Subject: Waste cap for our chromatography canisters

Hello,

Our labs collect waste from liquid chromatographs in plastic canisters, often through holes drilled in the lid. Vapour gets out and the lines slip. We need a proper safety waste cap with three capillary fittings and a connection for an exhaust filter, 5,000 a year.

It must fit our B63 necks (GPI 63-415): pitch 4.23 mm, thread crests 61.62 to 62.51 mm, root up to 60.12 mm, bores from 50.1 to 55 mm. The lines are 1/8 inch tube, 3.2 mm outside. Users set each end about 10 mm below the cap, and it must stay there. Unused positions get our cone-nosed 1/4-28 UNF blind plugs. The filter has a GL 14 stem, 15 mm long, which seats on its end and carries its own seal.

Each line brings up to 10 ml a minute. The canister must stay within 0.05 bar of room pressure, with air free to pass both ways, and nothing may leak at the neck or the lines. Whatever the waste touches must stand acetonitrile, methanol, other laboratory solvents, acids and alkalis. The cap works at 5 to 40 °C and is autoclaved at 121 °C, loosened.

Canisters are changed daily with the lines connected, so changing one must not wind the lines up. Everything is tightened by hand, which on a cap this size means 3 to 5 N m. Leave 15 mm clear between neighbouring line connections for fingers. Our workshop must be able to renew the neck seal.

Without filter and lines, please stay within 80 mm across, 45 mm high and 130 g, as the canisters stand close together under a low shelf and tip easily when empty.

The maker is a laboratory plastics firm with blow moulding, injection moulding, thermoforming, welding and a machine shop. It buys in metal parts, springs, seals and labels.

Regards

**Design reasoning**

## What the brief asks of the cap

Three things pull against each other. The cap must screw down, yet the lines through it must not turn. The neck seal needs something springy, yet springy materials are poor company for mixed solvents. The lines must be gripped by fingers alone, through connections that also take 1/4-28 plugs.

The main load is the hand on the cap. I take friction of 0.2 in the neck thread and 0.08 where PTFE slides. Torque per newton of clamp is then 0.67 (lead) + 0.2 × 31 + 0.08 × 28 = 9.1 mm, so 3 to 5 N m gives 330 to 550 N. Pressure adds little: 0.05 bar over a 55 mm bore is 12 N.

## Choices that set the layout

| Question | Option | Verdict |
|---|---|---|
| Turning | One-piece cap | Loses: 10.3 mm of thread at 4.23 pitch winds the lines 2.4 turns |
| | Collar turning round a ported core | Chosen |
| Neck seal | Solid PTFE face | Loses: 550 N on a rim from 50.1 to 60.1 mm is 0.6 MPa, little to make PTFE follow a moulded rim, and nothing makes up for creep |
| | Bare rubber gasket | Loses: its inner edge faces the waste |
| | O-ring behind a thin PTFE lip | Chosen |
| Line grip | Nut and loose ferrule | Loses: three small pieces to drop when lines are replaced |
| | Hollow screw with its own ferrule nose | Chosen |
| Collar material | PTFE | Loses: 18 cm³ × 2.17 = 39 g against 16 g in PP, taking the cap to about 138 g |
| | PP | Chosen |

## A collar that turns while the core stands still

The collar works like a union nut. Its 2.8 mm shoulder presses on the core's 60.2 mm flange, which passes the collar's 60.7 mm thread crests. The opening is 52.4 mm on a 52 mm core, 0.2 mm of play a side. PTFE under the shoulder is the thrust bearing: 550 N on a ring from 52.4 to 60.2 mm is 0.8 MPa.

Taken as a plain cantilever, the shoulder sees 550 / (π × 63) = 2.8 N per mm, 3.35 mm from the wall. That is 9.3 N mm per mm, or 7 MPa in 2.8 mm of PP, which yields at about 30 MPa; creep is to be tested.

A 53 mm bead on the core keeps the collar on, overlapping the opening by 0.3 mm a side when centred. Both flanks slope, so the collar snaps on and the core can be pressed out for a new ring.

The collar is 72 mm across: the 63 mm thread plus 4.5 mm walls. Ninety-six shallow grooves give grip. The 80 mm limit leaves only 4 mm a side for wings.

## A rubber ring that the waste does not reach

A stock 54 x 2.5 O-ring in FKM stretches 1% onto a 54.5 mm groove floor. The groove is 2.0 mm wide, so with the lip flat the ring is squeezed 20%. It fills 4.9 of 5.7 mm², which leaves room to bulge.

The groove's lower wall is a 0.3 mm lip, part of the core, which lies on the neck's rim. Off the canister the ring bows it 0.5 mm down. A 1 mm slit behind the lip moves its root in to 46.4 mm diameter, so it bends over 5.3 mm up to the ring's centre: 1.5 × 0.3 × 0.5 / 5.3² = 0.8% strain. Without the slit that length is 1.25 mm and the strain 14%.

Side play is up to 0.9 mm: 0.69 in the thread on the smallest neck and 0.2 in the opening. The lip's root still lies 1.0 mm inside the narrowest bore, but the ring's centre is then only 0.1 mm onto the rim of the widest.

## Gripping a soft tube with finger torque

Each port is tapped 1/4-28 UNF, 8.2 mm deep, above a 40° seat and a 3.4 mm passage. The fitting's nose is 36°, so its tip touches first, 11.5 mm down, where the wall is only 0.4 mm. The bore there is 3.3 mm on a 3.2 mm tube. That 0.05 mm a side closes after 0.05 / tan 20° = 0.14 mm of travel, about a sixth of a turn. By a quarter turn the whole cone bears, and half a turn is the limit.

At 0.1 N m, with a torque factor of 0.18, the screw pushes with 87 N. Over the cone's 9.7 mm², seen end-on, that is 9 MPa. The 6 mm of engaged thread sees about 1.5 MPa in shear, taking half its cylinder as the area.

The head is 4.6 mm high and stands 7.5 mm above the core. A 15 mm finger head would bring the cap to 50 mm.

## Four ports in a 52 mm circle

The filter port sits 16 mm off centre, 14.5 mm deep, with a thread relief so that the stem reaches the floor. In a port of the full 15 mm, a slightly short stem would miss it. I allow 0.3 mm for a short stem and 0.1 mm for a deep port, which leaves 0.1 mm to spare. An 8 mm vent continues through the core. The end port is 20 mm out on the other side; any further and its passage would leave less than 1.5 mm of PTFE to the lip's slit. The two side ports lie 24.5 mm from it, which leaves 17.7 mm between heads.

## Materials and how each piece is made

| Piece | A year | Material | Process | What it asks of the shape |
|---|---|---|---|---|
| Core | 5,000 | PTFE | Turned from rod; small ports milled | Structural walls of 1.5 mm or more; ports cut while the flange is solid enough to hold; lip last |
| Collar | 5,000 | PP | Moulded as a closed cap, then bored | 1° draft; notches in the rim hold it while the threaded mould core unscrews |
| Fitting | 15,000 | PFA | Injection moulded in a split tool | Drafted bore; shallow flutes; nose formed in a one-piece bush, so no parting line crosses the seal |
| Neck seal | 5,000 | FKM | Bought O-ring | Stock size |

PP would do for acetonitrile and methanol, but it swells in hydrocarbons and chlorinated solvents, so the core is PTFE. PTFE does not flow in a mould, and 5,000 a year suits turning. PFA resists the same chemicals and can be moulded, which suits 15,000 small threaded pieces. The collar meets only splashes. PP is chosen over polyethylene because 121 °C is too near polyethylene's melting point.

Boring the collar matters. A quarter of a percent of variation in shrinkage would move the opening by 0.13 mm, a third of its play.

## Putting it together

1. Wash the core and gauge its threads.
2. Stretch the O-ring over the flange without creasing the lip.
3. Press the collar down over the core until it snaps past the bead; check that it turns.
4. Screw in the fittings until their noses just touch.
5. Leak test samples on a reference neck, ports plugged.

## Check against the brief

- **Size:** met; 72 mm across, 40 mm high with the fittings just touching.
- **Mass:** met; about 115 g against 130 g, of which the core is 43 cm³ × 2.17 = 93 g.
- **Neck:** the thread goes onto every neck in the range. Its hold on the smallest is to be tested, as the threads overlap there by only 0.46 mm a side when centred, and 0.69 mm of side play can free one side. Also to be tested is a 55 mm bore with the smallest thread, where side play brings the ring's centre almost to the rim's edge and strains the lip most. If either fails, the collar's thread must fit closer, with the flange to suit.
- **Leaks at neck and lines:** to be tested. I estimate 16 to 22% ring squeeze at 3 to 5 N m.
- **Lines not wound up:** to be tested. The core is free while the collar runs down. In the last tightening, friction at the rim is about equal to that at the shoulder, so the user may have to steady the core by the 15 mm that stands above the collar. That can take 550 N × 0.08 × 28 mm = 1.2 N m on smooth PTFE; if it slips in the hand, the core needs grip flats, which are not in the model yet.
- **Lines stay set:** met for adjustment, as the tube slides straight through; grip to be tested.
- **Pressure:** 30 ml a minute moves at 10 mm/s in the vent, so the cap adds almost nothing; to be tested with the filter. There is no valve, so a canister that falls over can wet the filter and block the air. This is open: please say whether you need a valve there.
- **Finger room:** met, 17.7 mm at the closest pair.
- **Hand tightening:** to be tested on the fittings; 0.1 N m on a 6.8 mm head is 15 N from each finger.
- **Blind plugs:** thread met; seating to be tested with your plugs.
- **Filter:** thread met; seating to be tested with your filters, as the 0.3 mm for a short stem is my assumption. A 15 mm stem leaves the filter standing 0.5 mm above the core.
- **Chemicals:** met by the PTFE and PFA pieces. Acetonitrile swells FKM, so the ring relies on the lip staying whole. Its life under daily changes is to be tested; if it tears, the ring must be a perfluoroelastomer.
- **Work at 5 to 40 °C:** not shown yet; neck seal and line grip are to be tested at both ends.
- **Autoclave:** to be tested, for the collar's fit and the ring.
- **Seal renewal:** to be tested. The core presses out past its sloped bead, but this needs a bench press; I estimate 700 N. Does your workshop have one?

The fittings have no hard stop. A tool would crush the nose, and a nose that has taken a set is replaced.

design.py (build123d, millimetres) builds the pieces and their assembly, and ends with product, the parts list, where each made piece names the folder of its shop programs. Its other words: bodies: what moves as one, the first standing still; joins: how the copies of a body hold; joints: a tree, each at 0 in the pose drawn; stops: copies that meet at the end of a range; order: each copy with the way it comes from, and how far; show: about six seconds of the product at work; comes_out: pulls right out; part_of: the larger machine; yearly: how many are made in a year; spec: the ratings, loads, sizes and flows of such a product.

FILE: design.py
from math import radians, tan

from build123d import *


# Standard faces
NECK_D, NECK_PITCH = 63, 4.23  # B63, GPI 63-415; a buttress thread with crests at 60.7, drawn plain
GL_MAJOR, GL_MINOR, GL_PITCH, GL_ANGLE = 14.2, 12.5, 2.5, 60  # GL 14 nut thread, DIN 168
GL_ROOT = 0.8
UNF_D, UNF_PITCH, UNF_DRILL = 6.35, 0.907, 5.5  # 1/4-28 UNF
TUBE_D = 3.2  # 1/8 inch capillary
SEAL_D, SEAL_CORD = 54, 2.5  # O-ring, FKM 80 Shore A; 3 to 5 N m on the collar squeeze it by 16 to 22%

# Collar
COLLAR_D, COLLAR_H, SHOULDER_R, DRAFT = 72, 17.5, 3, 1
SHOULDER_T, CEILING_R, NECK_LEAD = 2.8, 1.1, 0.6
RIBS, GAP_R, GAP_DEPTH, BAND_TOP = 96, 0.7, 0.5, 2.3  # round gaps between the grip ribs
FOOT_H, FOOT_STEP = 0.6, 0.5
TEETH, TOOTH_L, TOOTH_H, TOOTH_DEPTH = 25, 2.4, 0.8, 0.4  # ratchet that holds the collar while its mould core unscrews
PLAY = 0.2  # of the bored opening on the core, a side

# Core
CORE_D, CORE_TOP, CORE_EDGE_R = 52, 32.5, 1.2
BEAD_D, BEAD_BACK, BEAD_LAND, BEAD_RAMP = 53, 1.2, 0.3, 1.8  # its back slopes, so the core presses out for a new O-ring
FLANGE_D, FLANGE_T = 60.2, 1.5  # passes the crests of the collar's thread
LIP_T = 0.3  # the lip lies on the neck's rim and shields the O-ring; it follows the ring and does not preload it
GROOVE_D, GROOVE_W = 54.5, 2  # as wide as the tightened ring is high, so that the lip lies flat in service
SLIT_D, SLIT_W = 46.4, 1  # gives the lip a round root, well inside the narrowest neck bore of 50.1
FILTER_X, MOUTH_D = -16, 17
STEM_L, FILTER_TURNS, VENT_D = 15, 6, 8  # the exhaust filter's stem is six pitches long and carries its own seal ring
FILTER_DEPTH = STEM_L - 0.5  # so that the shortest stem still seats on the floor
RELIEF_D, RELIEF_W = 14.4, 2.5  # thread relief, so that the filter's stem seats on the floor
SIDE_PORT_X, SIDE_PORT_Y, END_PORT_X = 1.5, 16, 20
PORTS = [(SIDE_PORT_X, -SIDE_PORT_Y), (END_PORT_X, 0), (SIDE_PORT_X, SIDE_PORT_Y)]
PORT_THREAD, SEAT_DEPTH, SEAT_ANGLE, PASSAGE_D = 8.2, 9.6, 40, 3.4  # coned 1/4-28 port for one-piece fittings and plugs

# Fitting
FITTING_PROUD, HEAD_D, HEAD_H, HEAD_CHAMFER = 7.5, 6.8, 4.6, 0.4
FLUTES, FLUTE_R, FLUTE_DEPTH = 4, 1.8, 0.6
WAIST_D, WAIST_H, FUNNEL_D, FUNNEL_H = 5.4, 0.4, 4.2, 0.8
FERRULE_D, NOSE_D, NOSE_ANGLE = 5.4, 4.1, 36  # the thin tip closes first; after a quarter turn the whole cone bears
BORE_D, BORE_DRAFT = TUBE_D + 0.1, 0.5  # the tube slides through the loose fitting
THREAD_IN = 6  # engaged at first touch; when tight it still ends above the lead of the tap
NIP = 180  # degrees past first touch, in which the seat closes the nose on the tube


def slope(angle):
    return tan(radians(angle))


CEILING = COLLAR_H - SHOULDER_T
GROOVE_TOP = CEILING - FLANGE_T
LIP_TOP = GROOVE_TOP - GROOVE_W
CORE_BOTTOM = LIP_TOP - LIP_T
OPENING_D = CORE_D + 2 * PLAY
BEAD_Z = COLLAR_H + BEAD_BACK
RELIEF_Z = CORE_TOP - FILTER_DEPTH + RELIEF_W / 2
SEAT_END = SEAT_DEPTH + (UNF_DRILL - PASSAGE_D) / 2 / slope(SEAT_ANGLE / 2)
NOSE_DEPTH = SEAT_DEPTH + (UNF_DRILL - NOSE_D) / 2 / slope(SEAT_ANGLE / 2)
NOSE_L = (FERRULE_D - NOSE_D) / 2 / slope(NOSE_ANGLE / 2)
HEAD_Z = FITTING_PROUD - HEAD_H
RUN_OUT = (UNF_D - WAIST_D) / 2
THREAD_OUT = HEAD_Z - WAIST_H - RUN_OUT


def make_collar():
    """Ribbed union nut, standing on its rim."""
    r, bore_r, opening_r = COLLAR_D / 2, NECK_D / 2, OPENING_D / 2
    foot_r, top_r = r - FOOT_STEP, r - (COLLAR_H - FOOT_H) * slope(DRAFT)
    with BuildPart() as gap:  # runs up from the band and fades out over the shoulder
        out, over = GAP_R - GAP_DEPTH, COLLAR_H + GAP_R + GAP_DEPTH / 2
        with BuildLine(Plane.XZ) as path:
            FilletPolyline((r + out, BAND_TOP), (top_r + out, over), (bore_r, over), radius=SHOULDER_R + GAP_R)
        with BuildSketch(Plane(path.line @ 0, z_dir=path.line % 0)):
            Circle(GAP_R)
        sweep()
    with BuildPart() as notch:
        with BuildSketch(Plane.YZ):
            Polygon((-TOOTH_L, 0), (0, 0), (0, TOOTH_H), (-TOOTH_L / 2, TOOTH_H), align=None)
        extrude(amount=2 * TOOTH_DEPTH)
    with BuildPart() as collar:
        with BuildSketch(Plane.XZ) as section:
            Polygon((bore_r + NECK_LEAD, 0), (foot_r - FOOT_H * slope(DRAFT), 0), (foot_r, FOOT_H), (r, FOOT_H),
                    (top_r, COLLAR_H), (opening_r, COLLAR_H), (opening_r, CEILING), (bore_r, CEILING),
                    (bore_r, NECK_LEAD), align=None)
            fillet(section.vertices().sort_by_distance((top_r, COLLAR_H))[0], SHOULDER_R)
            fillet(section.vertices().sort_by_distance((bore_r, CEILING))[0], CEILING_R)
        revolve()
        with PolarLocations(0, RIBS):
            add(gap.part, mode=Mode.SUBTRACT)
        with Locations((0, 0, FOOT_H)), PolarLocations(r - TOOTH_DEPTH, TEETH, start_angle=90 / TEETH):
            add(notch.part, mode=Mode.SUBTRACT)
    return collar.part


def make_core():
    """Ported plug, at its height in the collar."""
    r = CORE_D / 2
    with BuildPart() as port:  # 1/4-28 UNF thread, cone seat and passage
        with BuildSketch(Plane.XZ):
            Polygon((0, 0), (0, -CORE_TOP), (PASSAGE_D / 2, -CORE_TOP), (PASSAGE_D / 2, -SEAT_END),
                    (UNF_DRILL / 2, -SEAT_DEPTH), (UNF_DRILL / 2, -PORT_THREAD), (UNF_D / 2, -PORT_THREAD),
                    (UNF_D / 2, 0), align=None)
        revolve()
    with BuildPart() as turn:  # one turn of the GL 14 groove
        deep = (GL_MAJOR - GL_MINOR) / 2 + 0.2  # reaches into the bore
        half = GL_ROOT / 2 + deep * slope(GL_ANGLE / 2)
        with BuildLine():
            Helix(GL_PITCH, GL_PITCH, GL_MAJOR / 2)
        with BuildSketch(Plane.XZ), Locations((GL_MAJOR / 2, 0)):
            Polygon((0, -GL_ROOT / 2), (0, GL_ROOT / 2), (-deep, half), (-deep, -half), align=None)
        sweep(is_frenet=True)
    with BuildPart() as core:
        with BuildSketch(Plane.XZ) as section:
            Polygon((0, CORE_BOTTOM), (FLANGE_D / 2, CORE_BOTTOM), (FLANGE_D / 2, CEILING), (r, CEILING),
                    (r, COLLAR_H), (BEAD_D / 2, BEAD_Z), (BEAD_D / 2, BEAD_Z + BEAD_LAND),
                    (r, BEAD_Z + BEAD_LAND + BEAD_RAMP), (r, CORE_TOP), (0, CORE_TOP), align=None)
            fillet(section.vertices().sort_by_distance((r, CORE_TOP))[0], CORE_EDGE_R)
            with Locations((GROOVE_D / 2, LIP_TOP)):
                Rectangle(FLANGE_D - GROOVE_D, GROOVE_W, align=Align.MIN, mode=Mode.SUBTRACT)
            with Locations((FLANGE_D / 2, LIP_TOP + SLIT_W / 2)):
                SlotOverall(FLANGE_D - SLIT_D, SLIT_W, mode=Mode.SUBTRACT)
        revolve()
        for n in range(FILTER_TURNS):
            with Locations((FILTER_X, 0, RELIEF_Z + n * GL_PITCH)):
                add(turn.part, mode=Mode.SUBTRACT)
        with Locations((FILTER_X, 0, CORE_TOP)):
            CounterSinkHole(GL_MINOR / 2, MOUTH_D / 2, FILTER_DEPTH, 90)
            Hole(VENT_D / 2)
        with Locations((FILTER_X, 0, RELIEF_Z)):
            Cylinder(RELIEF_D / 2, RELIEF_W, mode=Mode.SUBTRACT)
        with Locations([(x, y, CORE_TOP) for x, y in PORTS]):
            add(port.part, mode=Mode.SUBTRACT)
    return core.part


def make_fitting():
    """Hollow 1/4-28 UNF screw with an integral ferrule; z = 0 is the mouth of its port."""
    head_r, waist_r, throat_z = HEAD_D / 2, WAIST_D / 2, FITTING_PROUD - FUNNEL_H
    throat_r = BORE_D / 2 + (NOSE_DEPTH + throat_z) * slope(BORE_DRAFT)
    with BuildPart() as fitting:
        with BuildSketch(Plane.XZ):
            Polygon((BORE_D / 2, -NOSE_DEPTH), (NOSE_D / 2, -NOSE_DEPTH), (FERRULE_D / 2, NOSE_L - NOSE_DEPTH),
                    (FERRULE_D / 2, -THREAD_IN - RUN_OUT), (UNF_D / 2, -THREAD_IN), (UNF_D / 2, THREAD_OUT),
                    (waist_r, HEAD_Z - WAIST_H), (waist_r, HEAD_Z), (head_r, HEAD_Z + HEAD_CHAMFER),
                    (head_r, FITTING_PROUD - HEAD_CHAMFER), (head_r - HEAD_CHAMFER, FITTING_PROUD),
                    (FUNNEL_D / 2, FITTING_PROUD), (throat_r, throat_z), align=None)
        revolve()
        with BuildSketch(Plane.XY.offset(HEAD_Z)):
            with PolarLocations(head_r - FLUTE_DEPTH + FLUTE_R, FLUTES, start_angle=180 / FLUTES):
                Circle(FLUTE_R)
        extrude(amount=HEAD_H, mode=Mode.SUBTRACT)
    return fitting.part


def make_neck_seal():
    """O-ring, stretched 1% onto the floor of its groove."""
    # Drawn round, with the lip flat as on a tightened neck; off the neck the ring bows the lip 0.5 down, at 0.8% strain
    with BuildPart() as seal:
        Torus((GROOVE_D + SEAL_CORD) / 2, SEAL_CORD / 2)
    return seal.part


if __name__ == "__main__":
    core, collar, fitting, neck_seal = make_core(), make_collar(), make_fitting(), make_neck_seal()
    assembly = Compound(children=[
        Location((0, 0, 0)) * core,  # Core-1
        Location((0, 0, LIP_TOP + GROOVE_W / 2)) * neck_seal,  # Neck seal-1
        Location((0, 0, 0)) * collar,  # Collar-1
        *[Location((x, y, CORE_TOP)) * fitting for x, y in PORTS],  # Fitting
    ])

FITTINGS = dict(enumerate(PORTS, 1))
UNSCREW = round(360 * (THREAD_IN / UNF_PITCH + 1))
NECK_THREAD = {"male": False, "d": NECK_D, "pitch": NECK_PITCH, "from": [0, 0, NECK_LEAD], "to": [0, 0, CORE_BOTTOM]}
FITTING_THREAD = {"male": True, "d": UNF_D, "pitch": UNF_PITCH, "from": [0, 0, -THREAD_IN], "to": [0, 0, THREAD_OUT]}
PORT_THREADS = [{"male": False, "d": UNF_D, "pitch": UNF_PITCH, "from": [x, y, CORE_TOP], "to": [x, y, CORE_TOP - PORT_THREAD]}
                for x, y in PORTS]

product = {
    "name": "Safety waste cap B63 with three capillary fittings",
    "yearly": 5000,
    "part_of": "solvent waste canister",
    "pieces": {
        "Core": {"folder": "core", "material": "PTFE", "finish": "white plastic", "threads": PORT_THREADS},
        "Collar": {"folder": "collar", "material": "PP", "finish": "#d8d8d4 translucent plastic", "threads": [NECK_THREAD]},
        "Fitting": {"folder": "fitting", "material": "PFA", "finish": "#3f8fe8 plastic", "threads": [FITTING_THREAD]},
        "Neck seal": {"bought": f"ORING {SEAL_D}x{SEAL_CORD}", "material": "rubber FKM", "finish": "black rubber"},
    },
    "bodies": {"core": ["Core-1", "Neck seal-1"], "collar": ["Collar-1"],
               **{f"fitting {n}": [f"Fitting-{n}"] for n in FITTINGS}},
    "joins": [["Collar-1", "Core-1", "snap"]],  # the snap only keeps the collar on, and lets it turn
    "joints": [
        # On a canister the collar also draws the core down, one neck pitch a turn, and squeezes the O-ring
        {"name": "collar", "type": "hinge", "on": "core", "moves": "collar", "at": [0, 0, CEILING], "axis": [0, 0, 1]},
        *[{"name": f"fitting {n}", "type": "screw", "on": "core", "moves": f"fitting {n}", "at": [x, y, CORE_TOP],
           "axis": [0, 0, 1], "pitch": UNF_PITCH, "range": [-NIP, UNSCREW], "comes_out": True}
          for n, (x, y) in FITTINGS.items()],
    ],
    # The nose touches at 0 and closes until its whole cone is wedged between seat and tube; it is drawn rigid
    "stops": [{"joint": f"fitting {n}", "at": -NIP, "between": [f"Fitting-{n}", "Core-1"]} for n in FITTINGS],
    "order": [
        {"put": ["Core-1"]},
        {"put": ["Neck seal-1"], "from": [0, 0, 1], "travel": 25},  # stretched over the flange
        {"put": ["Collar-1"], "from": [0, 0, 1], "travel": 35},
        {"put": [f"Fitting-{n}" for n in FITTINGS], "from": [0, 0, 1], "travel": 20},  # screwed in, and left loose
    ],
    "show": [
        {"move": {f"fitting {n}": 1800 for n in FITTINGS}, "seconds": 2},
        {"move": {f"fitting {n}": -NIP for n in FITTINGS}, "seconds": 2},
        {"move": {"collar": -720}, "seconds": 2.5},
    ],
    "spec": {
        "size": [COLLAR_D, COLLAR_D, CORE_TOP + FITTING_PROUD], "grams": 115,
        "mates": [["Collar-1", "GPI 63-415", [0, 0, 0], [0, 0, -1]],
                  ["Core-1", "GL14", [FILTER_X, 0, CORE_TOP - FILTER_DEPTH + STEM_L], [0, 0, 1]],
                  *[["Core-1", "1/4-28", [x, y, CORE_TOP], [0, 0, 1]] for x, y in PORTS],
                  *[[f"Fitting-{n}", f"capillary {TUBE_D}", [x, y, CORE_TOP + FITTING_PROUD], [0, 0, 1]]
                    for n, (x, y) in FITTINGS.items()]],
        "wetted": ["Core-1", *[f"Fitting-{n}" for n in FITTINGS]],
        "meets": ["acetonitrile", "methanol", "acids", "alkalis"], "bar": 0.05, "range_c": [5, 40],
        "loads": [{"joint": "collar", "newton_metres": 4},
                  *[{"joint": f"fitting {n}", "newton_metres": 0.1} for n in FITTINGS]],
        "flows": [*[{"of": "solvent waste", "bar": 0.05, "in": [x, y, CORE_TOP + FITTING_PROUD - 1],
                     "out": [x, y, CORE_BOTTOM + 1], "bore": TUBE_D} for x, y in PORTS],
                  # The air carries solvent vapour, and may pass either way
                  {"of": "air", "bar": 0.05, "in": [FILTER_X, 0, CORE_BOTTOM + 1],
                   "out": [FILTER_X, 0, CORE_TOP - 2], "bore": VENT_D}],
    },
}
